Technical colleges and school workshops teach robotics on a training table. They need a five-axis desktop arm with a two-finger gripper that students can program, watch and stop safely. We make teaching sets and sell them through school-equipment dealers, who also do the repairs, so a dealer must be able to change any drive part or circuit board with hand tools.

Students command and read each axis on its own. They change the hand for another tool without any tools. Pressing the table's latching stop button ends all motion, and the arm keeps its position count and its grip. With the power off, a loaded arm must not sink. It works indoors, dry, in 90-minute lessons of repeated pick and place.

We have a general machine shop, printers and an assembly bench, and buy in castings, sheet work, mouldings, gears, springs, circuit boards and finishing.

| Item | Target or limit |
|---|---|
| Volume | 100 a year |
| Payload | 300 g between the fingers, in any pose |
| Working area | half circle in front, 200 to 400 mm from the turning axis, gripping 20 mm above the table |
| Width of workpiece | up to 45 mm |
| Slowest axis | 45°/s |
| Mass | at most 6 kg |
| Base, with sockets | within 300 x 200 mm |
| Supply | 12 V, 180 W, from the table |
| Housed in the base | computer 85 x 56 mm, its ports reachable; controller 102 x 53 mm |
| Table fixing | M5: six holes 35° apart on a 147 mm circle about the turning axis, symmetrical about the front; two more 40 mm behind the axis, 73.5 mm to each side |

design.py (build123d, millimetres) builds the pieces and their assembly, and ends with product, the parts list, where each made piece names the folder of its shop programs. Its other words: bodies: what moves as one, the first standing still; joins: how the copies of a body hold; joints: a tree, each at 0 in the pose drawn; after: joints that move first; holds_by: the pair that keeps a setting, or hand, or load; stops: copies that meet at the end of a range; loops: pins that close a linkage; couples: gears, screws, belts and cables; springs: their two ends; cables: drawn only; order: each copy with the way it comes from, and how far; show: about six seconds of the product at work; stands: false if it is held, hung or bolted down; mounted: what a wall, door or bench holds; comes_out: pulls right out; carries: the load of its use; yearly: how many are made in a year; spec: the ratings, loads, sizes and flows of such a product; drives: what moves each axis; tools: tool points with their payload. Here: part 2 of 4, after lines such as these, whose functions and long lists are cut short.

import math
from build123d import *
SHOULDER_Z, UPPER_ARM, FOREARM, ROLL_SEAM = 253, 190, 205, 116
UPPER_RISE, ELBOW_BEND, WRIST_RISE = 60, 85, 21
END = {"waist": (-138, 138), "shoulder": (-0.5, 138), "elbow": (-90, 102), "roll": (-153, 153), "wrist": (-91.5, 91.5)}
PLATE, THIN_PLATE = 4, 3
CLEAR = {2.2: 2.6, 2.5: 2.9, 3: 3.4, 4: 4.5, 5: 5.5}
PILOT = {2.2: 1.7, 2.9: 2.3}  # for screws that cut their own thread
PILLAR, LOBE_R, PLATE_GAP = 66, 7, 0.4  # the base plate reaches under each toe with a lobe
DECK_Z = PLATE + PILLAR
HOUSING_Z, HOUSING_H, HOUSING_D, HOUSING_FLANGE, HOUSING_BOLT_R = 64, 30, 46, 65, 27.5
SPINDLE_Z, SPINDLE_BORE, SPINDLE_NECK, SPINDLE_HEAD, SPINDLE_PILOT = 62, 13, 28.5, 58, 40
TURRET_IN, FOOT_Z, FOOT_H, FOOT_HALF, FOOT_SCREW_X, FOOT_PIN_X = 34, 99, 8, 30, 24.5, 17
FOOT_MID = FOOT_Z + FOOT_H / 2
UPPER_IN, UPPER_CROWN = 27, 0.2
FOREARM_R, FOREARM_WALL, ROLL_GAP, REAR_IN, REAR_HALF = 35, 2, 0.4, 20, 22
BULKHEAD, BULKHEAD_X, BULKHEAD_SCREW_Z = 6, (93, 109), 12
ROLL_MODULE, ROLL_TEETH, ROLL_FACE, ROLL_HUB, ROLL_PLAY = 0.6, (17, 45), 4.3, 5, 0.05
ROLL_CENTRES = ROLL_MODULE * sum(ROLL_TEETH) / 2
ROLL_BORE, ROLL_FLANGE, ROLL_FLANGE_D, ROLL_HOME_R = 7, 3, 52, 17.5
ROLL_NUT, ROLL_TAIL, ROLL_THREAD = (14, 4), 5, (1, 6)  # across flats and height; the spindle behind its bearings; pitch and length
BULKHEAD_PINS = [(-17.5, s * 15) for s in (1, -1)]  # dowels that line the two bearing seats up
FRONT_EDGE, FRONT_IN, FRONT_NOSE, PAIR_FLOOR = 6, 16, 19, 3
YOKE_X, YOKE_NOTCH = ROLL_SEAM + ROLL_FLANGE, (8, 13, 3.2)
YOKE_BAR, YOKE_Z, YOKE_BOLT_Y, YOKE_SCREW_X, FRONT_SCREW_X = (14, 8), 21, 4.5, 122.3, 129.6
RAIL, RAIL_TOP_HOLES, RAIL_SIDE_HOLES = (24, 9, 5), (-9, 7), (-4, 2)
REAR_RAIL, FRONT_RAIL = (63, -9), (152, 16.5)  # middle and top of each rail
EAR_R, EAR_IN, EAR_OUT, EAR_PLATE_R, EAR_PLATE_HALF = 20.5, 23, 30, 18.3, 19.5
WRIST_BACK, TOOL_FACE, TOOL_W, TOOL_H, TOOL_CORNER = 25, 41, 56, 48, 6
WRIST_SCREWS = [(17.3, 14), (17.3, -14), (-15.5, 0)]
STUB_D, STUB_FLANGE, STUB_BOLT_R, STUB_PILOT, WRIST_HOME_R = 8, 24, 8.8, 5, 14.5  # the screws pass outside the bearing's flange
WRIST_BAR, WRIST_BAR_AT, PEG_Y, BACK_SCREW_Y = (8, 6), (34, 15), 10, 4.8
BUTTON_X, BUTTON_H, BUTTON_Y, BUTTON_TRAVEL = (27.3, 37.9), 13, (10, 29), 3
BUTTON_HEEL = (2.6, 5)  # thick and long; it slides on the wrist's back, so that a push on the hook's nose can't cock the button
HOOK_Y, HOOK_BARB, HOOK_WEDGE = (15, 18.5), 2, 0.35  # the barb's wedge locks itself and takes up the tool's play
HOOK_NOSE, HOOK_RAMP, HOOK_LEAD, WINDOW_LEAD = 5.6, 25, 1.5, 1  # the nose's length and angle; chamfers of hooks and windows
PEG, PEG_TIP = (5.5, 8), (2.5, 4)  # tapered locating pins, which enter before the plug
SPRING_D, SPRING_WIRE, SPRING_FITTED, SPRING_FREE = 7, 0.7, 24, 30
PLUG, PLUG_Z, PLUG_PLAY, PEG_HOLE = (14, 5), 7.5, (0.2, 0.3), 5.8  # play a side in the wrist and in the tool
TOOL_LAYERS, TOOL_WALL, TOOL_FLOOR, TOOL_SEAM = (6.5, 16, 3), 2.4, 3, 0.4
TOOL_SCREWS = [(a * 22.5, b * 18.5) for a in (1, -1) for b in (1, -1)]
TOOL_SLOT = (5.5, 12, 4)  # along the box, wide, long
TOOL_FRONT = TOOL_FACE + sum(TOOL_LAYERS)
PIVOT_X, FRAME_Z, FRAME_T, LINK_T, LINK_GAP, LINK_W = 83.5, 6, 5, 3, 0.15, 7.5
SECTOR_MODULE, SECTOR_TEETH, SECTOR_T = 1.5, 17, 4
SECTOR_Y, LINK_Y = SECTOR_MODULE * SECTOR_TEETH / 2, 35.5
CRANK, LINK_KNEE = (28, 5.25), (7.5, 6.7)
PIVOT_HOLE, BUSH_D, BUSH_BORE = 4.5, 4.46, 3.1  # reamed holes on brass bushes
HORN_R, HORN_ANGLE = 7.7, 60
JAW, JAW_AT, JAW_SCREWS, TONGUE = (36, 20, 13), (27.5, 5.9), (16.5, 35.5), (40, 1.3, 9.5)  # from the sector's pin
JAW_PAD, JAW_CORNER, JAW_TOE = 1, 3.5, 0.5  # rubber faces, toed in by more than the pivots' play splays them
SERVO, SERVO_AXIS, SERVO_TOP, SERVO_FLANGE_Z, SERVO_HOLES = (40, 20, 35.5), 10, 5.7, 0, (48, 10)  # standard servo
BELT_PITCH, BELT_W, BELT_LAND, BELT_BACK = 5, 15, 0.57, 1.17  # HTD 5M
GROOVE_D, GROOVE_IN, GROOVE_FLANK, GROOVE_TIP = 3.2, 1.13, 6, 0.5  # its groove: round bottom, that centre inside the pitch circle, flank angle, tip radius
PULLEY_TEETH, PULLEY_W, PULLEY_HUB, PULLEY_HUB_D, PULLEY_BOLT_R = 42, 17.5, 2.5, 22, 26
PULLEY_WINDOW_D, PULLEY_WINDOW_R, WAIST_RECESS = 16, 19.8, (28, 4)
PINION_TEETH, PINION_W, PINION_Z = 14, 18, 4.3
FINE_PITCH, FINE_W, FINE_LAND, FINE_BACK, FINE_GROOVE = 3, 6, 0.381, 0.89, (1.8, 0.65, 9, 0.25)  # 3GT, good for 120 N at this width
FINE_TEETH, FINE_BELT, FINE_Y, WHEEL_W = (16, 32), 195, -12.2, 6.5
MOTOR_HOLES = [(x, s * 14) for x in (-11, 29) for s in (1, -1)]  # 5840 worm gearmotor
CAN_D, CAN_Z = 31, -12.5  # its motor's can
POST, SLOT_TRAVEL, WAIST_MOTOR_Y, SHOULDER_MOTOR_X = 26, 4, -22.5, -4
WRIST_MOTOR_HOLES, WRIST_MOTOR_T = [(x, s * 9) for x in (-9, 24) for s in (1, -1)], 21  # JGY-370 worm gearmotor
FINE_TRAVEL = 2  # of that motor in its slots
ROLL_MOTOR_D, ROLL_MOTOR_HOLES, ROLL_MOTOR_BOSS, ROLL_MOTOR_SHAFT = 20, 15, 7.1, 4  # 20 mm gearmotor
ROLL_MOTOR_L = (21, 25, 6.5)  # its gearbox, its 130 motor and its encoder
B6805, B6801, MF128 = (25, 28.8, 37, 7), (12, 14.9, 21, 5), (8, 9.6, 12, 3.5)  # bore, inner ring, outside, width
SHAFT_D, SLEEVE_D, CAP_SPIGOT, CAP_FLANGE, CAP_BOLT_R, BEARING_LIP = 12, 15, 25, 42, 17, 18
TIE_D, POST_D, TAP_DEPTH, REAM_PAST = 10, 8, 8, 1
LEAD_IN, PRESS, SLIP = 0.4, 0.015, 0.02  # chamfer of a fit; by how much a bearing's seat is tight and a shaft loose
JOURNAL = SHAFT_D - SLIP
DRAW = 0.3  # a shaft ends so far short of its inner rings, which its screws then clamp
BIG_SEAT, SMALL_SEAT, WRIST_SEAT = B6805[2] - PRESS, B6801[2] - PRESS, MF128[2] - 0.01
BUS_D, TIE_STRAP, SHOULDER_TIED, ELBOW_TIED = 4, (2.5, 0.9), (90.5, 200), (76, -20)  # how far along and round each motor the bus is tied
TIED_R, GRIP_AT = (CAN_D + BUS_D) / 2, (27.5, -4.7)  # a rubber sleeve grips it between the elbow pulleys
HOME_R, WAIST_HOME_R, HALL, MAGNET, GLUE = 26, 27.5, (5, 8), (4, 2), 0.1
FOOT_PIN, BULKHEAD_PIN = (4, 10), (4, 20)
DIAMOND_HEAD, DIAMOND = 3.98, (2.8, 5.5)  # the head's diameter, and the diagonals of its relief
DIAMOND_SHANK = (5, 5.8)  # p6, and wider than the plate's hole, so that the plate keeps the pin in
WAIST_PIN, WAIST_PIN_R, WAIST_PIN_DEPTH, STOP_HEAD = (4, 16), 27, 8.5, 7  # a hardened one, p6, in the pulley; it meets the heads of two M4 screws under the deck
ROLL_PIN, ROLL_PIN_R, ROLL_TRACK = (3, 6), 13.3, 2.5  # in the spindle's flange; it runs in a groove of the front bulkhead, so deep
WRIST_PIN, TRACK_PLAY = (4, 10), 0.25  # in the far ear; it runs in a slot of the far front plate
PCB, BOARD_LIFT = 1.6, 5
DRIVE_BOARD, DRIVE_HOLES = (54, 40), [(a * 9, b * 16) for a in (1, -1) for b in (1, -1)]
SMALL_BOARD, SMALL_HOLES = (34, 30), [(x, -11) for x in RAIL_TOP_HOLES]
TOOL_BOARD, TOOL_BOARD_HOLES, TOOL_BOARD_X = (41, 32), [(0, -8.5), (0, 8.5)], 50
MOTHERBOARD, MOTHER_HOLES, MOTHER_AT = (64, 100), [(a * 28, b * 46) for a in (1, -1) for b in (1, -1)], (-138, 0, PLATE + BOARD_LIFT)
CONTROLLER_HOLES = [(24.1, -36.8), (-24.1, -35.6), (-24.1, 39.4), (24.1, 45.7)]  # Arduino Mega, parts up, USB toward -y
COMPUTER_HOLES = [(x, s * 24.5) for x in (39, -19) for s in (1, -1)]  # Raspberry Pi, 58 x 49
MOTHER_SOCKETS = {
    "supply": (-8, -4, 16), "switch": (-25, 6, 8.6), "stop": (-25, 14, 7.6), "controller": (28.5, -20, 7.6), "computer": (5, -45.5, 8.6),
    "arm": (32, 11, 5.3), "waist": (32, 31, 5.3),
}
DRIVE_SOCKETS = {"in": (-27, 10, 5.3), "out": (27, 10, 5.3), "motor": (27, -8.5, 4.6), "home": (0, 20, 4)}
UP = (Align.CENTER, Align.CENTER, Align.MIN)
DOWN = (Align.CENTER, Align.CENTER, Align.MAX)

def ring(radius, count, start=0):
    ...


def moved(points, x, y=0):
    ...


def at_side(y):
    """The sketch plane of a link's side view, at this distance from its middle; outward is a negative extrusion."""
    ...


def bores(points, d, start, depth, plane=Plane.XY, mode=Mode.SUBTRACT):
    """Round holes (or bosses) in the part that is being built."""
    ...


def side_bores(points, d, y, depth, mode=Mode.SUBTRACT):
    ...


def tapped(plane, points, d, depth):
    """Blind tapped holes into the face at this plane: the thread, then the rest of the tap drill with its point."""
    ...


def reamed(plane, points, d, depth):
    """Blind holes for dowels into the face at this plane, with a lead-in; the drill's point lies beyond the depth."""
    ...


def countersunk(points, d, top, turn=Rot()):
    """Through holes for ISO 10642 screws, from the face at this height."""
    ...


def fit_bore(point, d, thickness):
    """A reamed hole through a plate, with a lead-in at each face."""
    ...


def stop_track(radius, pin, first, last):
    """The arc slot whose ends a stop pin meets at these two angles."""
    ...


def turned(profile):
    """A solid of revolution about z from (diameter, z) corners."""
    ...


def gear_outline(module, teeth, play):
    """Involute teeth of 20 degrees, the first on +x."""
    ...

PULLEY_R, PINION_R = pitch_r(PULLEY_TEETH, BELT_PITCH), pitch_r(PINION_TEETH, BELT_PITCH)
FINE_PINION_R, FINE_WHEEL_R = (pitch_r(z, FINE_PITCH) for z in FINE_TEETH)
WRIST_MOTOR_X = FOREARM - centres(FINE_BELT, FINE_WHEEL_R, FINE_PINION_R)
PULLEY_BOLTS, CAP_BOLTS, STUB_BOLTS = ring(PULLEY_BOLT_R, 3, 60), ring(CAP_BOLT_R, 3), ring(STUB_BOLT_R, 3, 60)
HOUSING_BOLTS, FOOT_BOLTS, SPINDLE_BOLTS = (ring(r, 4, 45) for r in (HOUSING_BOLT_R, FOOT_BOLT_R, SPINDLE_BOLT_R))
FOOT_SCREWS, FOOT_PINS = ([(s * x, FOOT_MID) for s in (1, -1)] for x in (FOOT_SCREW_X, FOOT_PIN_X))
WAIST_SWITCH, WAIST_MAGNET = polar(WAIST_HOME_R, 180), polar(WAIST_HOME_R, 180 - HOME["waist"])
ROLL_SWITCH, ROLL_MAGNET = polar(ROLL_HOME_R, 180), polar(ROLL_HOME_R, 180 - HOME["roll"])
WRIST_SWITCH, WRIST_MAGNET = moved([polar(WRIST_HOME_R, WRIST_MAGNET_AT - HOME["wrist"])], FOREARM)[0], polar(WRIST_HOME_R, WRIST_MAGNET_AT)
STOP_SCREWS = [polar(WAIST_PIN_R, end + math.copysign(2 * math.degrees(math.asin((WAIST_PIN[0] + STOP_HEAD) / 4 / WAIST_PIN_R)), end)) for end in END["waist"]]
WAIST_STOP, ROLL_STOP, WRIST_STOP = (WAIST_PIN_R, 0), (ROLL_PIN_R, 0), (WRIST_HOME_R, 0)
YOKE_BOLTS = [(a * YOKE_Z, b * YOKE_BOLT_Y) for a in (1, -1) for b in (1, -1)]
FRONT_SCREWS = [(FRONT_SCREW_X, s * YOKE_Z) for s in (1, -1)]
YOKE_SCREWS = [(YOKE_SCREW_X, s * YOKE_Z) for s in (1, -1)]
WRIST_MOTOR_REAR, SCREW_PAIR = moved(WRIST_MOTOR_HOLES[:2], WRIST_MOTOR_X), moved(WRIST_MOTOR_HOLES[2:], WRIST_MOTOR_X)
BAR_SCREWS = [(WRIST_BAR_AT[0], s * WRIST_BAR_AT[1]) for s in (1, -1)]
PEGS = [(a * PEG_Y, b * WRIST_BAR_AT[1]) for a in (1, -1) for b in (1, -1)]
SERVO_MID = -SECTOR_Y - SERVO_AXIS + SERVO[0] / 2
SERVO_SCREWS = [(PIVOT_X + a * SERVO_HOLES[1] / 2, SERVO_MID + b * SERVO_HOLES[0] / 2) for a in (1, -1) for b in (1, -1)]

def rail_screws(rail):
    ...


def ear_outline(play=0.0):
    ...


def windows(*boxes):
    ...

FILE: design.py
def front_plate():
    half = YOKE_Z + YOKE_BAR[1] / 2
    with BuildPart() as plate:
        with BuildSketch():
            with BuildLine():
                Polyline((YOKE_X, 0), (YOKE_X, half), (136, half), (164, FRONT_NOSE), (FOREARM, FRONT_NOSE))
                CenterArc((FOREARM, 0), FRONT_NOSE, 0, 90)
                mirror(about=Plane.XZ)
            make_face()
            windows((175, -9, 194, 9))
        extrude(amount=THIN_PLATE)
        fit_bore((FOREARM, 0), WRIST_SEAT, THIN_PLATE)
        bores(FRONT_SCREWS + YOKE_SCREWS, CLEAR[3], 0, THIN_PLATE)
    return plate.part


def make_near_front_plate():
    with BuildPart() as plate:
        add(front_plate())
        with BuildSketch():
            with Locations(*WRIST_MOTOR_REAR, *SCREW_PAIR):
                SlotCenterToCenter(FINE_TRAVEL, CLEAR[3])  # the motor slides to tension its belt
        extrude(amount=THIN_PLATE, mode=Mode.SUBTRACT)
        bores([WRIST_SWITCH], HALL[0] + GLUE, 0, THIN_PLATE)
    return plate.part


def make_far_front_plate():
    with BuildPart() as plate:
        add(front_plate())
        with BuildSketch(Pos(FOREARM, 0)):
            add(stop_track(WRIST_HOME_R, WRIST_PIN, *END["wrist"]))
        extrude(amount=THIN_PLATE, mode=Mode.SUBTRACT)
        bores([(WRIST_MOTOR_X, 0)], 22, 0, THIN_PLATE)
        bores(SCREW_PAIR, 3, 0, THIN_PLATE)
        bores(rail_screws(FRONT_RAIL), CLEAR[2.2], 0, THIN_PLATE)
    return plate.part


def make_ear_plate():
    with BuildPart() as plate:
        with BuildSketch():
            add(ear_outline())
            with Locations((BUTTON_X[0] - 0.3, 0)):
                Rectangle(20, BUTTON_H + 0.6, align=(Align.MIN, Align.CENTER), mode=Mode.SUBTRACT)
        extrude(amount=THIN_PLATE)
        fit_bore((0, 0), STUB_PILOT, THIN_PLATE)
        fit_bore(WRIST_STOP, WRIST_PIN[0], THIN_PLATE)
        bores(WRIST_SCREWS, 3, 0, THIN_PLATE)
        bores([(WRIST_MAGNET[0], -WRIST_MAGNET[1])], MAGNET[0] + GLUE, 0, THIN_PLATE)
        countersunk(STUB_BOLTS + BAR_SCREWS, 3, THIN_PLATE)
    return plate.part


def mount_windows(travel, play):
    """For the two hooks and the connector, in the sketch that is being built."""
    with Locations(*[(s * (sum(HOOK_Y) - travel) / 2, 0) for s in (1, -1)]):
        Rectangle(HOOK_Y[1] - HOOK_Y[0] + travel, BUTTON_H + 0.6, mode=Mode.SUBTRACT)
    with Locations((0, PLUG_Z)):
        Rectangle(PLUG[0] + 2 * play, PLUG[1] + 2 * play, mode=Mode.SUBTRACT)


def make_tool_plate():
    with BuildPart() as plate:
        with BuildSketch():
            RectangleRounded(2 * EAR_IN - 0.4, TOOL_H - 2 * FOREARM_WALL - 0.5, 2)
            mount_windows(BUTTON_TRAVEL, PLUG_PLAY[0])
        extrude(amount=THIN_PLATE)
        bores(PEGS, CLEAR[3], 0, THIN_PLATE)
    return plate.part


# ================================================================ milled blocks
FOOT_CHANNEL, FOOT_SINK = (14, 3), (8, 4)


def make_foot_block():
    with BuildPart() as block:
        Box(2 * FOOT_HALF, 2 * TURRET_IN, FOOT_H, align=UP)
        fit_bore((0, 0), SPINDLE_PILOT, FOOT_H)
        with Locations((0, 0, FOOT_H)):
            Box(FOOT_CHANNEL[0], TURRET_IN, FOOT_CHANNEL[1], align=(Align.CENTER, Align.MAX, Align.MAX), mode=Mode.SUBTRACT)  # the cable's way
        bores(FOOT_BOLTS, CLEAR[4], 0, FOOT_H)
        bores(FOOT_BOLTS, FOOT_SINK[0], FOOT_H, -FOOT_SINK[1])
        for s in (1, -1):
            flank = Plane((0, s * TURRET_IN, FOOT_H / 2), (1, 0, 0), (0, s, 0))
            tapped(flank, moved(FOOT_SCREWS, 0, -FOOT_MID), 4, TAP_DEPTH - 1)
            for point, d in zip(moved(FOOT_PINS, 0, -FOOT_MID), (FOOT_PIN[0], DIAMOND_SHANK[0])):
                reamed(flank, [point], d, FOOT_PIN[1] - PLATE)
    return block.part


BULKHEAD_LOW, BULKHEAD_HIGH, BULKHEAD_CORNER, BULKHEAD_TAP, BAR_TAP = 22, 28, 6, 7, 6
ROLL_MOTOR_BOLTS = [(ROLL_CENTRES, s * ROLL_MOTOR_HOLES / 2) for s in (1, -1)]


def bulkhead(high, pin_hole):
    """Lies with its bearing seat up; x is the forearm's up."""
    with BuildPart() as block:
        with BuildSketch() as plan:
            with Locations((-BULKHEAD_LOW, 0)):
                Rectangle(BULKHEAD_LOW + high, 2 * REAR_IN, align=(Align.MIN, Align.CENTER))
            chamfer(plan.vertices().group_by(Axis.X)[-1], BULKHEAD_CORNER)
        extrude(amount=BULKHEAD)
        seat = BULKHEAD - B6801[3]
        add(turned([(0, 0), (BEARING_LIP, 0), (BEARING_LIP, seat), (SMALL_SEAT, seat), (SMALL_SEAT, BULKHEAD - LEAD_IN), (SMALL_SEAT + 2 * LEAD_IN, BULKHEAD), (0, BULKHEAD)]), mode=Mode.SUBTRACT)
        bores([ROLL_SWITCH], HALL[0] + GLUE, 0, BULKHEAD)  # holds the home switch, or passes its lead
        bores(BULKHEAD_PINS, pin_hole, 0, BULKHEAD)
        add([Pos(*p, BULKHEAD) * turned([(0, 0), (0, -LEAD_IN), (pin_hole, -LEAD_IN), (pin_hole + 2 * LEAD_IN, 0)]) for p in BULKHEAD_PINS], mode=Mode.SUBTRACT)
        for s in (1, -1):
            tapped(Plane((0, s * REAR_IN, BULKHEAD / 2), (1, 0, 0), (0, s, 0)), [(BULKHEAD_SCREW_Z, 0), (-BULKHEAD_SCREW_Z, 0)], 3, BULKHEAD_TAP)
    return block.part


def make_motor_bulkhead():
    with BuildPart() as block:
        add(bulkhead(BULKHEAD_HIGH, BULKHEAD_PIN[0]))
        bores([(ROLL_CENTRES, 0)], ROLL_MOTOR_BOSS, 0, BULKHEAD)
        bores(ROLL_MOTOR_BOLTS, CLEAR[2.5], 0, BULKHEAD)
    return block.part


def make_front_bulkhead():
    with BuildPart() as block:
        add(bulkhead(BULKHEAD_LOW, BULKHEAD_PIN[0] + SLIP))
        extrude(stop_track(ROLL_PIN_R, ROLL_PIN, *END["roll"]), amount=ROLL_TRACK, dir=(0, 0, 1), mode=Mode.SUBTRACT)
    return block.part


def make_yoke_bar():
    with BuildPart() as bar:
        Box(YOKE_BAR[0], 2 * FRONT_IN, YOKE_BAR[1], align=(Align.MIN, Align.CENTER, Align.CENTER))
        for s in (1, -1):
            tapped(Plane((0, s * FRONT_IN, 0), (1, 0, 0), (0, s, 0)), [(x - YOKE_X, 0) for x in (YOKE_SCREW_X, FRONT_SCREW_X)], 3, BAR_TAP)
        bores([(YOKE_BOLT_Y, 0), (-YOKE_BOLT_Y, 0)], 3, 0, YOKE_BAR[0], Plane.YZ)
        with BuildSketch():
            with Locations((YOKE_BAR[0], 0)):
                RectangleRounded(2 * YOKE_NOTCH[0], *YOKE_NOTCH[1:])  # the cable's way
        extrude(amount=YOKE_BAR[1], both=True, mode=Mode.SUBTRACT)
    return bar.part


def make_wrist_bar():
    with BuildPart() as bar:
        Box(WRIST_BAR[0], 2 * EAR_IN, WRIST_BAR[1])
        for s in (1, -1):
            tapped(Plane((0, s * EAR_IN, 0), (1, 0, 0), (0, s, 0)), [(0, 0)], 3, BAR_TAP)
        bores([(PEG_Y, 0), (-PEG_Y, 0), (BACK_SCREW_Y, 0)], 3, -WRIST_BAR[0] / 2, WRIST_BAR[0], Plane.YZ)
    return bar.part


def make_board_rail():
    with BuildPart() as rail:
        Box(*RAIL, align=(Align.CENTER, Align.MIN, Align.MAX))
        bores([(x, RAIL[1] / 2) for x in RAIL_TOP_HOLES], PILOT[2.2], 0, -RAIL[2])
        side_bores([(x, -RAIL[2] / 2) for x in RAIL_SIDE_HOLES], PILOT[2.2], 0, RAIL[1])
    return rail.part


# ================================================================ pulleys and gears
def toothed(radius, teeth, land=BELT_LAND, groove=(GROOVE_D, GROOVE_IN, GROOVE_FLANK, GROOVE_TIP)):
    """The rim of a timing pulley of this pitch radius, its first groove on +x: a round bottom, flared flanks and rounded tips."""
    d, inside, flank, tip = groove
    with BuildSketch() as gap:
        with BuildLine():
            bottom = CenterArc((radius - inside, 0), d / 2, 90 + flank, 90 - flank)
            mouth = PolarLine(bottom @ 0, d / 2, flank)
            Line(mouth @ 1, ((mouth @ 1).X, 0))
            mirror(about=Plane.XZ)
        make_face()
    with BuildSketch() as rim:
        Circle(radius - land)
        with PolarLocations(0, teeth):
            add(gap.sketch, mode=Mode.SUBTRACT)
        fillet(rim.vertices().filter_by(lambda v: math.hypot(v.X, v.Y) > radius - land - 0.001), tip)
    return rim.sketch


PULLEY_WINDOWS = ring(PULLEY_WINDOW_R, 3)


def make_joint_pulley():
    with BuildPart() as pulley:
        extrude(toothed(PULLEY_R, PULLEY_TEETH), amount=PULLEY_W)
        bores([(0, 0)], PULLEY_HUB_D, PULLEY_W, PULLEY_HUB, mode=Mode.ADD)  # the cable wraps round this hub
        fit_bore((0, 0), SHAFT_D, PULLEY_W + PULLEY_HUB)
        bores(PULLEY_WINDOWS, PULLEY_WINDOW_D, 0, PULLEY_W)
        tapped(Plane((0, 0, 0), (1, 0, 0), (0, 0, -1)), PULLEY_BOLTS, 4, TAP_DEPTH)
    return pulley.part


WAIST_WINDOW_D, WAIST_WINDOWS = 13, ring(22.3, 8, 22.5)


def make_waist_pulley():
    with BuildPart() as pulley:
        extrude(toothed(PULLEY_R, PULLEY_TEETH), amount=PULLEY_W)
        bores([(0, 0)], SPINDLE_NECK, PULLEY_W, PULLEY_HUB, mode=Mode.ADD)
        bores([(0, 0)], B6805[0], PULLEY_W + PULLEY_HUB, SPINDLE_Z - HOUSING_Z - DRAW)
        bores([(0, 0)], WAIST_RECESS[0], 0, WAIST_RECESS[1])
        bores([(0, 0)], SPINDLE_BORE, 0, PULLEY_W + PULLEY_HUB)
        bores(SPINDLE_BOLTS, CLEAR[3], 0, PULLEY_W + PULLEY_HUB)
        bores(WAIST_WINDOWS, WAIST_WINDOW_D, 0, PULLEY_W)
        bores([WAIST_MAGNET], MAGNET[0] + GLUE, PULLEY_W, -MAGNET[1])
        reamed(Plane.XY.offset(PULLEY_W), [WAIST_STOP], WAIST_PIN[0], WAIST_PIN_DEPTH)
    return pulley.part


def make_wrist_pulley():
    with BuildPart() as pulley:
        extrude(toothed(FINE_WHEEL_R, FINE_TEETH[1], FINE_LAND, FINE_GROOVE), amount=WHEEL_W)
        fit_bore((0, 0), STUB_D, WHEEL_W)
        bores([(0, WHEEL_W / 2)], 3, 0, FINE_WHEEL_R, Plane.YZ)
    return pulley.part


PINION_HUB_D, GEAR_HUB_D, GEAR_BOSS = 8.6, 20, 0.4
GEAR_L = BULKHEAD_X[1] - BULKHEAD_X[0] - BULKHEAD
GEAR_TEETH_Z = GEAR_L - GEAR_BOSS - ROLL_FACE


def make_roll_pinion():
    with BuildPart() as gear:
        Cylinder(PINION_HUB_D / 2, ROLL_HUB, align=UP)
        extrude(Plane.XY.offset(ROLL_HUB) * gear_outline(ROLL_MODULE, ROLL_TEETH[0], ROLL_PLAY), amount=ROLL_FACE)
        bores([(0, 0)], ROLL_MOTOR_SHAFT, 0, ROLL_HUB + ROLL_FACE)
        bores([(0, ROLL_HUB / 2)], 2.5, 0, PINION_HUB_D, Plane.YZ)
    return gear.part


def make_roll_gear():
    with BuildPart() as gear:
        Cylinder(SLEEVE_D / 2, GEAR_L, align=UP)  # bears on the inner rings
        bores([(0, 0)], GEAR_HUB_D, GEAR_BOSS, GEAR_TEETH_Z - GEAR_BOSS, mode=Mode.ADD)
        extrude(Plane.XY.offset(GEAR_TEETH_Z) * gear_outline(ROLL_MODULE, ROLL_TEETH[1], ROLL_PLAY), amount=ROLL_FACE)
        fit_bore((0, 0), SHAFT_D, GEAR_L)
        bores([(0, (GEAR_BOSS + GEAR_TEETH_Z) / 2)], 3, 0, -GEAR_HUB_D, Plane.YZ)
    return gear.part


# ================================================================ turned pieces, as (diameter, z) outside and inside
C = LEAD_IN
FLANGE_Z = DECK_Z + PLATE - HOUSING_Z
HOUSING_OUT = [(HOUSING_D - 2 * C, 0), (HOUSING_D, C), (HOUSING_D, FLANGE_Z), (HOUSING_FLANGE, FLANGE_Z), (HOUSING_FLANGE, FLANGE_Z + PLATE), (HOUSING_D, FLANGE_Z + PLATE), (HOUSING_D, HOUSING_H - C), (HOUSING_D - 2 * C, HOUSING_H)]
HOUSING_SEAT = [(BIG_SEAT + 2 * C, 0), (BIG_SEAT, C), (BIG_SEAT, B6805[3]), (B6805[2] - 3, B6805[3])]
HOUSING_IN = HOUSING_SEAT + [(d, HOUSING_H - z) for d, z in HOUSING_SEAT[::-1]]
NECK_Z, HEAD_Z = HOUSING_Z + HOUSING_H - SPINDLE_Z, FOOT_Z - SPINDLE_Z
SPINDLE_OUT = [(B6805[0] - 2 * C, 0), (B6805[0], C), (B6805[0], NECK_Z), (SPINDLE_NECK, NECK_Z), (SPINDLE_NECK, NECK_Z + 0.5), (SPINDLE_HEAD, NECK_Z + 0.5), (SPINDLE_HEAD, HEAD_Z), (SPINDLE_PILOT - 0.06, HEAD_Z), (SPINDLE_PILOT - 0.06, HEAD_Z + 1.5 - C), (SPINDLE_PILOT - 0.06 - 2 * C, HEAD_Z + 1.5)]
SPINDLE_IN = [(SPINDLE_BORE, 0), (SPINDLE_BORE, HEAD_Z - 1), (SPINDLE_BORE + 5, HEAD_Z + 1.5)]
CAP_OUT = [(CAP_SPIGOT - SLIP - 2 * C, 0), (CAP_SPIGOT - SLIP, C), (CAP_SPIGOT - SLIP, PLATE), (CAP_FLANGE, PLATE), (CAP_FLANGE, 2 * PLATE)]
CAP_IN = [(SMALL_SEAT + 2 * C, 0), (SMALL_SEAT, C), (SMALL_SEAT, B6801[3]), (BEARING_LIP, B6801[3]), (BEARING_LIP, 2 * PLATE)]
ROLL_START = BULKHEAD_X[0] + BULKHEAD - B6801[3] - ROLL_TAIL
ROLL_NECK, ROLL_HEAD = BULKHEAD_X[1] + B6801[3] - ROLL_START, ROLL_SEAM - ROLL_START
ROLL_OUT = [(JOURNAL - 3 * C, 0), (JOURNAL, 1.5 * C), (JOURNAL, ROLL_NECK), (SLEEVE_D, ROLL_NECK), (SLEEVE_D, ROLL_HEAD), (ROLL_FLANGE_D, ROLL_HEAD), (ROLL_FLANGE_D, ROLL_HEAD + ROLL_FLANGE)]
ROLL_IN = [(ROLL_BORE, 0), (ROLL_BORE, ROLL_HEAD), (ROLL_BORE + 2 * ROLL_FLANGE, ROLL_HEAD + ROLL_FLANGE)]
FLAT, ROLL_FLAT, STUB_FLAT = 0.5, (ROLL_TAIL + 5.5, ROLL_TAIL + 10.5), (0, 6.5)
STUB_SHOULDER = FRONT_IN + THIN_PLATE + 0.8  # at the bearing's flanged face
LONG_STUB, SHORT_STUB = STUB_SHOULDER + FINE_Y + WHEEL_W / 2, MF128[3]


def stub_outside(length):
    flange, face = length + 0.2, length + EAR_IN - STUB_SHOULDER
    pilot, end = STUB_PILOT - SLIP, face + THIN_PLATE - 0.5
    return [(STUB_D - 2 * C, 0), (STUB_D, C), (STUB_D, length), (MF128[1], length), (MF128[1], flange), (STUB_FLANGE, flange), (STUB_FLANGE, face), (pilot, face), (pilot, end - C), (pilot - 2 * C, end)]


def make_waist_housing():
    with BuildPart() as housing:
        add(turned(HOUSING_OUT + HOUSING_IN[::-1]))
        bores(HOUSING_BOLTS, CLEAR[4], FLANGE_Z, PLATE)
        bores(STOP_SCREWS, 4, FLANGE_Z, PLATE)
        bores([WAIST_SWITCH], HALL[0] + GLUE, FLANGE_Z, PLATE)
    return housing.part


def make_waist_spindle():
    with BuildPart() as spindle:
        add(turned(SPINDLE_OUT + SPINDLE_IN[::-1]))
        bores(FOOT_BOLTS, 4, NECK_Z, HEAD_Z - NECK_Z)
        tapped(Plane((0, 0, 0), (1, 0, 0), (0, 0, -1)), SPINDLE_BOLTS, 3, TAP_DEPTH)
    return spindle.part


def make_bearing_cap():
    with BuildPart() as cap:
        add(turned(CAP_OUT + CAP_IN[::-1]))
        bores(CAP_BOLTS, CLEAR[3], PLATE, PLATE)
    return cap.part


def flat(d, span, way=1):
    """The flat for a set screw on the shaft that is being built."""
    with Locations((way * d / 2, 0, sum(span) / 2)):
        Box(2 * FLAT, d, span[1] - span[0], mode=Mode.SUBTRACT)


def make_roll_spindle():
    with BuildPart() as spindle:
        add(turned(ROLL_OUT + ROLL_IN[::-1]))
        flat(JOURNAL, ROLL_FLAT, -1)
        with Locations(Plane((0, 0, ROLL_HEAD), (1, 0, 0), (0, 0, -1))):
            with Locations(*YOKE_BOLTS):
                CounterSinkHole(CLEAR[3] / 2, 1.12 * 3, ROLL_FLANGE, 90)
        bores([ROLL_MAGNET], MAGNET[0] + GLUE, ROLL_HEAD, ROLL_FLANGE)
        bores([ROLL_STOP], ROLL_PIN[0], ROLL_HEAD, ROLL_FLANGE)
    return spindle.part


def stub(length):
    outside = stub_outside(length)
    with BuildPart() as shaft:
        add(turned([(0, 0), *outside, (0, outside[-1][1])]))
        bores(STUB_BOLTS, 3, length, 2 * THIN_PLATE)
    return shaft.part


def make_idle_stub():
    return stub(SHORT_STUB)


def make_driven_stub():
    with BuildPart() as shaft:
        add(stub(LONG_STUB))
        flat(STUB_D, STUB_FLAT)
    return shaft.part


def rod_outside(d, length, edge=C):
    return [(d - 2 * edge, 0), (d, edge), (d, length - edge), (d - 2 * edge, length)]


def tie(d, length, thread):
    """A round bar, tapped at both ends."""
    with BuildPart() as bar:
        add(turned([(0, 0), *rod_outside(d, length), (0, length)]))
        tapped(Plane.XY.offset(length), [(0, 0)], thread, 2 * thread)
        tapped(Plane((0, 0, 0), (1, 0, 0), (0, 0, -1)), [(0, 0)], thread, 2 * thread)
    return bar.part


def sleeve(d, bore, length):
    with BuildPart() as tube:
        Cylinder(d / 2, length, align=UP)
        bores([(0, 0)], bore, 0, length)
    return tube.part


def spacer_profile(d, bore, length, edge=0.3):
    return [(d, 0), (d, length), (bore + 2 * edge, length), (bore, length - edge), (bore, edge), (bore + 2 * edge, 0)]


WAIST_SPACER, SPACER_BORE = HOUSING_H - 2 * B6805[3], B6805[0] + 0.1
SHOULDER_SHAFT, ELBOW_SHAFT = (2 * (inside + B6801[3] - DRAW) for inside in (TURRET_IN, UPPER_IN))
SLEEVE_BORE, SHORT_SLEEVE, LONG_SLEEVE = 12.1, TURRET_IN - UPPER_IN - PLATE, 2 * UPPER_IN - PULLEY_W - PULLEY_HUB
LONG_BUSH, SHORT_BUSH = FRAME_T + 2 * LINK_GAP, SECTOR_T + 2 * LINK_GAP


def make_pillar():
    return tie(TIE_D, PILLAR, 4)


def make_turret_tie():
    return tie(TIE_D, 2 * TURRET_IN, 4)


def make_upper_tie():
    return tie(TIE_D, 2 * UPPER_IN, 4)


def make_motor_post():
    return tie(POST_D, POST, 4)


def make_shoulder_shaft():
    return tie(JOURNAL, SHOULDER_SHAFT, 5)

def make_elbow_shaft():
    return tie(JOURNAL, ELBOW_SHAFT, 5)


def make_waist_spacer():
    return turned(spacer_profile(SPINDLE_NECK, SPACER_BORE, WAIST_SPACER))


def make_short_sleeve():
    return turned(spacer_profile(SLEEVE_D, SLEEVE_BORE, SHORT_SLEEVE))


def make_long_sleeve():
    return turned(spacer_profile(SLEEVE_D, SLEEVE_BORE, LONG_SLEEVE))


def make_long_bush():
    return sleeve(BUSH_D, BUSH_BORE, LONG_BUSH)


def make_short_bush():
    return sleeve(BUSH_D, BUSH_BORE, SHORT_BUSH)


def make_latch_spring():
    return sleeve(SPRING_D, SPRING_D - 2 * SPRING_WIRE, SPRING_FITTED)


# ================================================================ tool mount and gripper
def make_latch_button():
    catch, barb, crest = TOOL_FACE + TOOL_FLOOR, HOOK_Y[1] + HOOK_BARB, HOOK_WEDGE + 0.6
    tip = barb - (HOOK_NOSE - crest) * math.tan(math.radians(HOOK_RAMP))
    heel_x, heel_y = BUTTON_X[0] + BUTTON_HEEL[0], BUTTON_Y[0] - BUTTON_HEEL[1]
    with BuildPart() as button:
        with BuildSketch(Plane.XY.offset(-BUTTON_H / 2)):
            Polygon(
                (BUTTON_X[0], heel_y), (heel_x, heel_y), (heel_x, BUTTON_Y[0]),
                (BUTTON_X[1], BUTTON_Y[0]), (BUTTON_X[1], HOOK_Y[0]), (catch + HOOK_NOSE, HOOK_Y[0]),
                (catch + HOOK_NOSE, tip), (catch + crest, barb), (catch + HOOK_WEDGE, barb), (catch, HOOK_Y[1]),
                (BUTTON_X[1], HOOK_Y[1]), (BUTTON_X[1], BUTTON_Y[1]), (BUTTON_X[0], BUTTON_Y[1]), align=None,
            )
        extrude(amount=BUTTON_H)
        chamfer(button.faces().sort_by(Axis.X)[-1].edges().filter_by(Axis.Y), HOOK_LEAD)
        side_bores([(sum(BUTTON_X) / 2, 0)], SPRING_D + 0.5, heel_y, SPRING_FITTED / 2 - heel_y)
        with BuildSketch(at_side(BUTTON_Y[1])):
            with Locations((sum(BUTTON_X) / 2, 0)):
                SlotOverall(7, 3.5, rotation=90)
        extrude(amount=1, mode=Mode.SUBTRACT)
    return button.part


def tool_walls(height):
    with BuildPart() as walls:
        with BuildSketch():
            RectangleRounded(TOOL_W, TOOL_H, TOOL_CORNER)
            RectangleRounded(TOOL_W - 2 * TOOL_WALL, TOOL_H - 2 * TOOL_WALL, TOOL_CORNER - TOOL_WALL, mode=Mode.SUBTRACT)
            with Locations(*TOOL_SCREWS):
                Circle(4.5)
        extrude(amount=height)
        chamfer(walls.faces().sort_by(Axis.Z)[-1].outer_wire().edges(), TOOL_SEAM)
    return walls.part


def make_tool_back():
    with BuildPart() as back:
        with BuildSketch():
            RectangleRounded(TOOL_W, TOOL_H, TOOL_CORNER)
            mount_windows(BUTTON_TRAVEL + 0.5, PLUG_PLAY[1])
        extrude(amount=TOOL_FLOOR)
        chamfer([e for w in back.faces().sort_by(Axis.Z)[0].inner_wires() for e in w.edges()], WINDOW_LEAD)
        add(tool_walls(TOOL_LAYERS[0]))
        posts = [(-y, x) for x, y in TOOL_BOARD_HOLES]
        bores(posts, 5.4, 0, TOOL_BOARD_X - TOOL_FACE, mode=Mode.ADD)
        bores(posts, PILOT[2.2], TOOL_BOARD_X - TOOL_FACE, -6.5)
        bores(PEGS, PEG_HOLE, 0, TOOL_FLOOR)  # the wrist's pins locate the tool
        add([Pos(*p) * turned([(0, 0), (PEG_HOLE + 2 * LEAD_IN, 0), (PEG_HOLE, LEAD_IN), (0, LEAD_IN)]) for p in PEGS], mode=Mode.SUBTRACT)
        bores(TOOL_SCREWS, 4, 0, TOOL_LAYERS[0])
    return back.part


LEAD_NOTCH = (7, 4.5)  # height above the tool's axis and width


def make_tool_box():
    with BuildPart() as box:
        add(tool_walls(TOOL_LAYERS[1]))
        bores(TOOL_SCREWS, CLEAR[3], 0, TOOL_LAYERS[1])
        with Locations((0, TOOL_H / 2, TOOL_SLOT[0])):
            Box(TOOL_SLOT[1], 8, TOOL_SLOT[2], mode=Mode.SUBTRACT)  # reaches the board's programming header
        with Locations((-TOOL_W / 2, LEAD_NOTCH[0], TOOL_LAYERS[1])):
            Box(8, LEAD_NOTCH[1], LEAD_NOTCH[1], align=DOWN, mode=Mode.SUBTRACT)
    return box.part


def make_gripper_frame():
    face = Plane.YZ.offset(TOOL_FRONT)
    with BuildPart() as frame:
        with BuildSketch(face):
            RectangleRounded(TOOL_W, TOOL_H, TOOL_CORNER)
        extrude(amount=-TOOL_LAYERS[2])
        chamfer(frame.faces().sort_by(Axis.X)[-1].edges(), 0.6)
        with BuildSketch(Plane.XY.offset(FRAME_Z)):
            with BuildLine():
                FilletPolyline((TOOL_FRONT, TOOL_W / 2 - 0.7), (PIVOT_X - 5, LINK_Y + 4.7), (PIVOT_X + 7, LINK_Y + 4.7), (PIVOT_X + 13.5, LINK_Y - 5), (PIVOT_X + 13.5, 0), radius=3)
                Line((TOOL_FRONT, 0), (TOOL_FRONT, TOOL_W / 2 - 0.7))
                mirror(about=Plane.XZ)
            make_face()
        extrude(amount=FRAME_T)
        with Locations(*[(TOOL_FRONT, SERVO_MID + s * (SERVO_HOLES[0] / 2 - 0.3), SERVO_FLANGE_Z) for s in (1, -1)]):
            Box(PIVOT_X + SERVO[1] / 2 - TOOL_FRONT, 6.6, FRAME_Z - SERVO_FLANGE_Z, align=(Align.MIN, Align.CENTER, Align.MIN))  # the servo's seats
        bores([(PIVOT_X, -SECTOR_Y)], 22, FRAME_Z, FRAME_T)
        bores([(PIVOT_X, SECTOR_Y)], 4, FRAME_Z, FRAME_T)
        bores([(PIVOT_X, LINK_Y), (PIVOT_X, -LINK_Y)], PIVOT_HOLE, FRAME_Z, FRAME_T)
        bores(SERVO_SCREWS, PILOT[2.9], SERVO_FLANGE_Z, 8.5)
        with Locations(face):
            with Locations(*TOOL_SCREWS):
                CounterSinkHole(CLEAR[3] / 2, 1.12 * 3, TOOL_LAYERS[2], 90)
    return frame.part


def sector(first_tooth, count):
    """An arm on a hub, +y outward, with a few teeth on the inner side."""
    step, root = 360 / SECTOR_TEETH, SECTOR_Y - 1.25 * SECTOR_MODULE
    with BuildPart() as arm:
        with BuildSketch():
            add(gear_outline(SECTOR_MODULE, SECTOR_TEETH, 0.12), rotation=first_tooth)
            Polygon((0, 0), *[ring(30, 1, first_tooth - step / 2 + k * count * step / 3)[0] for k in range(4)], align=None, mode=Mode.INTERSECT)
            Circle(root + 0.05)
            with Locations((0.5, 1.7)):
                Circle(11.5)
            Polygon((8, 1.4), (CRANK[0], 1.4), (CRANK[0] + 2.4, CRANK[1] + 3), (CRANK[0] - 2, 11.2), (1.4, 13.15), align=None)
            with Locations(CRANK):
                Circle(3.9)
        extrude(amount=SECTOR_T)
        bores([CRANK], PIVOT_HOLE, 0, SECTOR_T)
    return arm.part


HORN_SCREWS = ring(HORN_R, 2, HORN_ANGLE)


def make_idle_sector():
    with BuildPart() as arm:
        add(sector(-90 - 2 * 360 / SECTOR_TEETH, 5))
        bores([(0, 0)], PIVOT_HOLE, 0, SECTOR_T)
    return arm.part


def make_servo_sector():
    with BuildPart() as arm:
        add(mirror(sector(-90 - 2.5 * 360 / SECTOR_TEETH, 6), Plane.XZ, mode=Mode.PRIVATE))
        bores([(0, 0)], 5.5, 0, SECTOR_T)
        bores(HORN_SCREWS, CLEAR[2.5], 0, SECTOR_T)
    return arm.part


def make_finger_link():
    with BuildPart() as link:
        with BuildSketch():
            with BuildLine() as middle:
                FilletPolyline((0, 0), LINK_KNEE, CRANK, radius=LINK_W / 2 + 1)
            add(Face(Wire(middle.edges()).offset_2d(LINK_W / 2)))
        extrude(amount=LINK_T, dir=(0, 0, 1))
        bores([(0, 0), CRANK], BUSH_BORE, 0, LINK_T)
    return link.part


PIN_SPAN = LINK_Y - SECTOR_Y
JAW_BACK, JAW_BLOCK = JAW_AT[0] - JAW[0] / 2, Pos(*JAW_AT) * Rot(0, 0, -JAW_TOE)
JAW_PILOTS = [(x, JAW_AT[1] - 0.5) for x in JAW_SCREWS]


def make_finger():
    length, inner, width = TONGUE
    with BuildPart() as finger:
        with BuildSketch() as plan:
            Polygon(
                (-4.5, -3.9), (JAW_BACK, -3.9), (JAW_BACK, inner), (length, inner), (length, inner + width), (JAW_BACK, inner + width),
                (JAW_BACK, PIN_SPAN - 5), (3.5, PIN_SPAN + 4.5), (-4.5, PIN_SPAN + 4.5), align=None,
            )
            fillet(plan.vertices().filter_by(lambda v: v.X < 5), 3)
        extrude(amount=FRAME_T)
        bores([(0, 0)], BUSH_BORE, 0, FRAME_T)
        bores([(0, PIN_SPAN)], PIVOT_HOLE, 0, FRAME_T)
        bores(JAW_PILOTS, PILOT[2.2], 0, FRAME_T)
    return finger.part


def make_near_jaw():
    top, (length, inner, width) = (FRAME_T + JAW[2]) / 2, TONGUE
    with BuildPart() as jaw:
        with BuildSketch(Plane.XY.offset(top)):
            with Locations(JAW_BLOCK):
                RectangleRounded(JAW[0], JAW[1], JAW_CORNER)
        extrude(amount=-JAW[2])
        with Locations((0, inner - 0.2, -0.4)):
            Box(length + 0.5, width + 0.4, FRAME_T + 0.4, align=(Align.MIN,) * 3, mode=Mode.SUBTRACT)
        bores([(JAW_AT[0] + 7.4 * k, JAW_AT[1] - 7.3) for k in range(-2, 3)], 3.4, top, -JAW[2])
        bores(JAW_PILOTS, CLEAR[2.2], top, -JAW[2] / 2)
        bores(JAW_PILOTS, 4.6, top, -2.2)
        bores([(JAW_AT[0] - 2, JAW_AT[1] + 6.3)], 4.5, top, -0.6)
    return jaw.part


def make_far_jaw():
    with BuildPart() as jaw:
        add(mirror(make_near_jaw(), Plane.XZ, mode=Mode.PRIVATE))
    return jaw.part


def make_jaw_pad():
    with BuildPart() as pad:
        Box(JAW[0] - 2 * JAW_CORNER, JAW[2], JAW_PAD, align=UP)
    return pad.part


# ================================================================ circuit boards
def board(size, holes, d, *bus_sockets):
    with BuildPart() as pcb:
        Box(*size, PCB, align=UP)
        bores(holes, d, 0, PCB)
        for x, y, _ in bus_sockets:
            bores([(x - math.copysign(5.25, x), y + s * 2.35) for s in (1, -1)], 3, 0, PCB)  # the pegs of a Micro-Fit socket
    return pcb.part


def make_motherboard():
    return board(MOTHERBOARD, MOTHER_HOLES, 3.2, MOTHER_SOCKETS["arm"], MOTHER_SOCKETS["waist"])


def make_drive_board():
    return board(DRIVE_BOARD, DRIVE_HOLES, 3.2, DRIVE_SOCKETS["in"], DRIVE_SOCKETS["out"])


def make_small_drive_board():
    return board(SMALL_BOARD, SMALL_HOLES, 2.7)


def make_tool_board():
    return board(TOOL_BOARD, TOOL_BOARD_HOLES, 2.7)


# ================================================================ bought parts
KEY = {2.5: 2, 3: 2.5, 4: 3, 5: 4}


def socket(across, top, depth):
    with BuildSketch(Plane.XY.offset(top)) as hexagon:
        RegularPolygon(across / 2, 6, major_radius=False)
    extrude(hexagon.sketch, amount=-depth, mode=Mode.SUBTRACT)


def screw(standard, d, length):
    """The origin is on the face that bears, the shank points down."""
    shank = [(0, -length), (0.77 * d, -length), (d, 0.12 * d - length)]
    with BuildPart() as part:
        if standard == "ISO4762":
            head = {2.5: 4.5, 3: 5.5, 4: 7}[d]
            add(turned(shank + [(d, 0), (head, 0), (head, 0.9 * d), (0.9 * head, d), (0, d)]))
            socket(KEY[d], d, 0.55 * d)
        elif standard == "ISO7380":
            add(turned(shank + [(d, 0), (1.9 * d, 0), (1.9 * d, 0.08 * d), (1.7 * d, 0.24 * d), (1.35 * d, 0.42 * d), (0.85 * d, 0.55 * d), (0, 0.55 * d)]))
            socket({2.5: 1.5, 3: 2, 4: 2.5, 5: 3}[d], 0.55 * d, 0.35 * d)
        elif standard == "ISO10642":
            add(turned(shank + [(d, -0.62 * d), (2.24 * d, 0), (0, 0)]))
            socket({3: 2, 4: 2.5}[d], 0, 0.44 * d)
        elif standard == "ISO4026":
            add(turned(shank + [(d, 0), (0, 0)]))
            socket(d / 2, 0, 0.5 * d)
        elif standard == "DIN85":
            add(turned(shank + [(d, 0), (2 * d, 0), (2 * d, 0.35 * d), (1.5 * d, 0.6 * d), (0, 0.6 * d)]))
            with Locations((0, 0, 0.6 * d)):
                Box(2 * d, 0.8, 0.55 * d, rotation=(0, 0, 35), mode=Mode.SUBTRACT)
        else:
            add(turned([(0, -length), (0.2 * d, -length), (d, 0.8 * d - length), (d, 0), (1.9 * d, 0), (1.9 * d, 0.48 * d), (1.25 * d, 0.83 * d), (0, 0.83 * d)]))
            with Locations(Pos(0, 0, 0.83 * d), Pos(0, 0, 0.83 * d) * Rot(0, 0, 90)):
                Box(d, 0.2 * d, 0.8 * d, mode=Mode.SUBTRACT)
    return part.part


def nut(d, across, height, collar=0):
    with BuildPart() as part:
        with BuildSketch():
            RegularPolygon(across / 2, 6, major_radius=False)
        extrude(amount=height)
        if collar:
            Cylinder(across / 2 - 0.2, height + collar, align=UP)
        bores([(0, 0)], d, 0, height + collar)
    return part.part


def make_spindle_nut():
    across, height = ROLL_NUT
    with BuildPart() as part:
        add(nut(SHAFT_D, across, height))
        add(turned([(0, 0), *rod_outside(across + 2.4, height, 1.2), (0, height)]), mode=Mode.INTERSECT)
    return part.part


def dowel(d, length):
    return turned([(0, 0), *rod_outside(d, length, d / 10), (0, length)])


def make_diamond_pin():
    """Its round shank from z = 0; the smaller head is relieved to two lands on y."""
    (d, shank), length = DIAMOND_SHANK, FOOT_PIN[1]
    with BuildPart() as part:
        with BuildSketch(Plane.XY.offset(shank)):
            x, y = (size / 2 for size in DIAMOND)
            Polygon((x, 0), (0, y), (-x, 0), (0, -y), align=None)
        extrude(amount=length - shank)
        add(dowel(DIAMOND_HEAD, length), mode=Mode.INTERSECT)
        add(turned([(0, 0), *rod_outside(d + PRESS, length)[:2], (d + PRESS, shank), (0, shank)]))
    return part.part


def make_locating_pin():
    """Its shoulder at z = 0, its M3 stud below."""
    with BuildPart() as pin:
        add(turned([(0, -10), (2.3, -10), (3, -9.65), (3, 0), (PEG[0], 0), (PEG[0], PEG[1] - PEG_TIP[1]), (PEG_TIP[0], PEG[1]), (0, PEG[1])]))
        socket(1.5, PEG[1], 2.5)
    return pin.part


def inner_ring(size):
    return turned(spacer_profile(size[1], size[0], size[3]))


def outer_ring(size, flange=0):
    with BuildPart() as part:
        add(turned([(size[1] + 0.5, 0), *rod_outside(size[2], size[3], 0.2), (size[1] + 0.5, size[3])]))
        if flange:
            add(sleeve(flange, size[2] - 1, 0.8))
    return part.part


def liner(hole, length):
    """A nylon tube that lines a cable's bore."""
    return turned([(hole - 1.6, -length), (hole - GLUE, -length), (hole - GLUE, 0), (hole - 1.6, 0)])


def grommet(hole, wall, bore):
    lip = hole + 2
    return turned([(bore, -wall - 1), (lip, -wall - 1), (lip, -wall), (hole, -wall), (hole, 0), (lip, 0), (lip, 1), (bore, 1)])


def make_cable_tie():
    """Round a worm gearmotor's can at the origin and the bus cable on +x."""
    with BuildPart() as strap:
        with BuildSketch():
            add(hull(CAN_D / 2 + TIE_STRAP[1], BUS_D / 2 + TIE_STRAP[1], TIED_R))
            add(hull(CAN_D / 2, BUS_D / 2, TIED_R), mode=Mode.SUBTRACT)
            with Locations((TIED_R + BUS_D / 2, 0)):
                Rectangle(3.5, 4, align=(Align.MIN, Align.CENTER))  # its lock
        extrude(amount=TIE_STRAP[0] / 2, both=True)
    return strap.part


def motor_shaft(d, z0, z1, flat_from):
    with BuildPart() as shaft:
        bores([(0, 0)], d, z0, z1 - z0, mode=Mode.ADD)
        flat(d, (flat_from, z1))
    return shaft.part


def make_worm_gearmotor():
    """Its face at z = 0, the can and the encoder along +x."""
    with BuildPart() as motor:
        with BuildSketch():
            with Locations((9, 0)):
                RectangleRounded(58, 40, 4)
        extrude(amount=-25)
        Cylinder(6, 3, align=UP)
        bores([(0, CAN_Z)], CAN_D, 38, 55, Plane.YZ, Mode.ADD)
        bores([(0, CAN_Z)], 27, 93, 10, Plane.YZ, Mode.ADD)
        bores([(0, 0)], 8.06, -20, 23)
        bores(MOTOR_HOLES, 4, 0, -8)
    return motor.part


def make_wrist_gearmotor():
    """Its back at z = 0, the can and the encoder along +x."""
    with BuildPart() as motor:
        with BuildSketch():
            with Locations((8, 0)):
                RectangleRounded(46, 32, 3)
        extrude(amount=WRIST_MOTOR_T)
        bores([(0, 12.5)], 24.4, 31, 31, Plane.YZ, Mode.ADD)
        bores([(0, 12.5)], 22, 62, 9, Plane.YZ, Mode.ADD)
        bores([(0, 0)], 6.06, 4, WRIST_MOTOR_T)
        bores(WRIST_MOTOR_HOLES, 3, 0, 7)
    return motor.part


def make_roll_gearmotor():
    with BuildPart() as motor:
        gearbox, can, end = (-sum(ROLL_MOTOR_L[:k]) for k in (1, 2, 3))
        add(turned([(0, end), (ROLL_MOTOR_D - 2, end), (ROLL_MOTOR_D - 2, can), (ROLL_MOTOR_D - 0.4, can), (ROLL_MOTOR_D - 0.4, gearbox), (ROLL_MOTOR_D, gearbox), (ROLL_MOTOR_D, 0), (7, 0), (7, 1), (4.06, 1), (4.06, -10), (0, -10)]))
        bores(moved(ROLL_MOTOR_BOLTS, -ROLL_CENTRES), 2.5, 0, -5)
    return motor.part


def pinion(rim, width, flange_d, flange_t, bore, thread, planes=(Plane.YZ,)):
    """A flanged timing pulley with set screws through its teeth."""
    with BuildPart() as part:
        extrude(rim, amount=width)
        for z in (0, width - flange_t):
            bores([(0, 0)], flange_d, z, flange_t, mode=Mode.ADD)
        bores([(0, 0)], bore, 0, width)
        for plane in planes:
            bores([(0, width / 2)], thread, 0, flange_d, plane)
    return part.part


def hull(big, small, span):
    """What a taut band encloses, round a circle at the origin and a smaller one on +x."""
    lean = math.degrees(math.acos((big - small) / span))
    with BuildSketch() as loop:
        with BuildLine():
            a = CenterArc((0, 0), big, lean, 360 - 2 * lean)
            b = CenterArc((span, 0), small, -lean, 2 * lean)
            Line(a @ 1, b @ 0)
            Line(b @ 1, a @ 0)
        make_face()
    return loop.sketch


def belt(big, small, span, width, land, back, phase=None):
    """A closed belt round a pulley at the origin and a pinion on +x. phase: the angle of one of the pulley's grooves."""
    with BuildPart() as part:
        with BuildSketch():
            add(hull(big + back, small + back, span))
            add(hull(big + 0.02 - land, small + 0.02 - land, span), mode=Mode.SUBTRACT)
            if phase is not None:  # the wrist belt's fine teeth are not drawn
                with Locations(*belt_teeth(big, small, span, phase)):
                    Circle(GROOVE_D / 2 - 0.1)
        extrude(amount=width)
    return part.part


def belt_teeth(big, small, span, phase):
    lean = math.acos((big - small) / span)
    wrap, run = big * (math.pi - lean), span * math.sin(lean)
    length = 2 * (wrap + run + small * lean)
    for k in range(round(length / BELT_PITCH)):
        s = (big * (phase - math.pi)) % BELT_PITCH + k * BELT_PITCH
        side, s = (-1, s) if s <= length / 2 else (1, length - s)
        along = min(max(s - wrap, 0), run)
        angle = math.pi - s / big if s < wrap else lean - max(s - wrap - run, 0) / small
        r = big - (big - small) * along / run - GROOVE_IN
        yield span * along / run + r * math.cos(angle), side * r * math.sin(angle)


def make_servo():
    """Its shaft on the z axis."""
    with BuildPart() as servo:
        with BuildSketch(Plane.XY.offset(SERVO_TOP)):
            with Locations((0, SERVO_MID + SECTOR_Y)):
                RectangleRounded(SERVO[1], SERVO[0], 1.5)
        extrude(amount=-SERVO[2])
        with Locations((0, SERVO_MID + SECTOR_Y, SERVO_FLANGE_Z)):
            Box(SERVO[1] - 1.5, 54.5, 2.5, align=DOWN)
        bores([(0, 0)], 13, SERVO_TOP, 1.5, mode=Mode.ADD)
        bores([(0, 0)], 5.96, SERVO_TOP + 1.5, -9)
        bores(moved(SERVO_SCREWS, -PIVOT_X, SECTOR_Y), CLEAR[3], SERVO_FLANGE_Z, -2.5)
    return servo.part


HORN_TOP, HORN_T = FRAME_Z + FRAME_T + LINK_GAP, 3


def make_servo_horn():
    top = HORN_TOP
    with BuildPart() as horn:
        add(turned([(0, SERVO_TOP - 7.4), (5.9, SERVO_TOP - 7.4), (5.9, SERVO_TOP + 1.6), (9, SERVO_TOP + 1.6), (9, top - HORN_T), (20, top - HORN_T), (20, top), (5, top), (5, top - 2), (0, top - 2)]))
        bores(HORN_SCREWS, 2.5, top, -HORN_T)
    return horn.part


def blocks(*boxes, holes=(), d=0):
    """A bought unit drawn as boxes (x0, y0, z0, x1, y1, z1)."""
    with BuildPart() as unit:
        for x0, y0, z0, x1, y1, z1 in boxes:
            with Locations((x0, y0, z0)):
                Box(x1 - x0, y1 - y0, z1 - z0, align=(Align.MIN,) * 3)
        if holes:
            bores(holes, d, 0, 2)
    return unit.part


def make_controller():
    return blocks((-26.6, -50.8, 0, 26.6, 50.8, PCB), (-17.5, -52, PCB, -5.5, -40.8, 12.5), (14.3, -52, PCB, 23.3, -40.8, 12.5), (-8, -3, PCB, 8, 13, 3), (6, 27, PCB, 19, 47, 7), holes=CONTROLLER_HOLES, d=3.2)  # the last box is the angled header with its plug


def make_computer():
    return blocks((-42.5, -28, 0, 42.5, 28, 1.4), (-44.5, -26, 1.4, -23.5, -10, 15), (-44.5, -6, 1.4, -27, 8, 17.4), (-44.5, 12, 1.4, -27, 26, 17.4), (6, -11, 1.4, 21, 4, 3.8), (-15, 22, 1.4, 35, 27, 10), holes=COMPUTER_HOLES, d=2.7)


def make_power_switch():
    with BuildPart() as switch:
        add(turned([(0, -11), (14, -11), (14, -10), (16, -10), (16, 0), (19, 0), (18, 2), (12, 2), (12, 3.5), (0, 4)]))
        add(blocks((-3.9, -2.4, -17.1, -3.1, 2.4, -11), (3.1, -2.4, -17.1, 3.9, 2.4, -11)))
    return switch.part


def make_supply_socket():
    with BuildPart() as part:
        add(turned([(0, -14), (17, -14), (17, -11), (21, -11), (21, 0), (26, 0), (26, 2.5), (23, 2.5), (23, 10), (18, 10), (18, 1), (0, 1)]))
        bores([(4, 0), (-4, 0)], 3.5, -14, -5, mode=Mode.ADD)  # solder cups
        bores([(4, 0), (-4, 0)], 3, 1, 8, mode=Mode.ADD)
    return part.part


def make_tool_socket():
    with BuildPart() as part:
        Box(*PLUG, 8, align=DOWN)
        Box(PLUG[0] - 2.8, PLUG[1] - 2.3, 4.2, align=DOWN, mode=Mode.SUBTRACT)
        with Locations((3, 1.5, 0)):
            Box(1.7, 1, 4.2, align=DOWN, mode=Mode.SUBTRACT)  # keyway
    return part.part


def make_tool_plug():
    with BuildPart() as part:
        Box(*PLUG, TOOL_BOARD_X - TOOL_FACE, align=UP)
        Box(PLUG[0] - 3, PLUG[1] - 2.5, 4, align=DOWN)
        with Locations((3, 1.4, 0)):
            Box(1.5, 1, 4, align=DOWN)  # key
        chamfer(part.faces().sort_by(Axis.Z)[0].edges(), LEAD_IN)
    return part.part


# ================================================================ where every copy sits, in the order in which it goes in
BASE = Rot(0, 0, -90)
UPPER = BASE * Pos(0, 0, SHOULDER_Z) * Rot(0, -UPPER_RISE, 0)
FORE = UPPER * Pos(UPPER_ARM, 0, 0) * Rot(0, ELBOW_BEND, 0)
WRIST = FORE * Pos(FOREARM, 0, 0) * Rot(0, -WRIST_RISE, 0)
PLACES, BODIES, JOINS = {}, {"base": []}, []


def point(frame, *xyz):
    return [round(v, 4) for v in (frame * Pos(*xyz)).position]


def way(frame, *xyz):
    return [round(v, 6) for v in (frame * Pos(*xyz)).position - frame.position]


def level(frame, z, points, turn=Rot()):
    return [frame * Pos(x, y, z) * turn for x, y in points]


def side(frame, s, y, points=((0, 0),)):
    """Places on side s of a link, z pointing outward."""
    return [frame * Pos(x, s * y, z) * Rot(-90 * s, 0, 0) for x, z in points]


def plate(frame, s, inside, thickness=PLATE):
    """The place of a side plate; both of a pair lie the same way up."""
    return frame * Pos(0, s * inside + thickness * (s > 0), 0) * Rot(90, 0, 0)


def facing(frame, origin, x, z):
    return frame * Plane(origin, x, z).location


def put(piece, body, *places, come=None, travel=40, join=None, **how):
    """Places copies of a piece on a body, and gives the step that fits them. They come along their own z unless told otherwise."""
    names = [f"{piece}-{len(PLACES.get(piece, [])) + k + 1}" for k in range(len(places))]
    PLACES.setdefault(piece, []).extend(places)
    BODIES.setdefault(body, []).extend(names)
    if join:
        JOINS.extend([name, *join] for name in names)
    return {"put": names, **(how or {"from": come or way(places[0], 0, 0, 1), "travel": travel})}


def last(piece):
    return f"{piece}-{len(PLACES[piece])}"


def unit(first, second):
    return {**first, "put": first["put"] + second["put"]}


def group(name, steps, come, travel):
    """Steps done aside, and the step that brings the result in."""
    return [{"group": name, "steps": [{"put": steps[0]["put"]} if "put" in steps[0] else steps[0], *steps[1:]]}, {"put": ["@" + name], "from": come, "travel": travel}]


def bearing(name, fixed, turning, place, seat, come):
    return unit(put(f"Bearing {name} outer ring", fixed, place, come=come, join=(seat, "press")), put(f"Bearing {name} inner ring", turning, place))


def insert(body, host, *places):
    return put("Insert M3x4", body, *places, join=(host, "press"))  # knurled, and melted in with a hot tip


def pin(size, body, host, *places, **how):
    """Dowels, pressed in against their own z."""
    return put(f"Dowel {size[0]}x{size[1]}", body, *places, join=(host, "press"), **how)


def endless(piece, body, place):
    return put(piece, body, place, in_place="wound")  # bent over its pinion's flange, while one side of every wheel and post inside it is open


def tied(motor, along, angle):
    """Where the bus lies on a worm gearmotor's can: x points at the cable, z along the can."""
    return motor * Pos(along, 0, CAN_Z) * Rot(angle, 0, 0) * Plane.YZ.location


def lifted_board(piece, body, frame, holes, screw_name="Button screw M3x10", t=PCB):
    """A board on spacers, over the face of a plate."""
    return [put("Board spacer", body, *level(frame, 0, holes)), put(piece, body, frame * Pos(0, 0, BOARD_LIFT)), put(screw_name, body, *level(frame, BOARD_LIFT + t, holes))]


def on_rail(inside, rail):
    return FORE * Pos(rail[0], RAIL[1] / 2 - SMALL_HOLES[0][1] - inside, rail[1])


def rail_board(name, body, frame, inside, rail, thickness):
    """A small drive board on its rail, inside a far side plate."""
    at, pcb = frame * Pos(rail[0], -inside, rail[1]), on_rail(inside, rail)
    steps = [put("Board rail", body, at), put("Small drive board", body, pcb), put("Tapping screw 2.2x6.5", body, *level(pcb, PCB, SMALL_HOLES))]
    return [*group(name, steps, way(frame, 0, 1, 0), 60), put("Tapping screw 2.2x9.5", body, *side(frame, -1, inside + thickness, rail_screws(rail)))]


def belt_frame(motor, pulley):
    """The belt's place, x from the pulley to the pinion, and the angle at which it finds a groove of the pulley."""
    seen = (motor.inverse() * pulley).position
    frame = motor * Pos(seen.X, seen.Y, PINION_Z + (PINION_W - BELT_W) / 2) * Rot(0, 0, math.degrees(math.atan2(-seen.Y, -seen.X)))
    groove = way(frame.inverse() * pulley, 1, 0, 0)
    return frame, math.atan2(groove[1], groove[0])
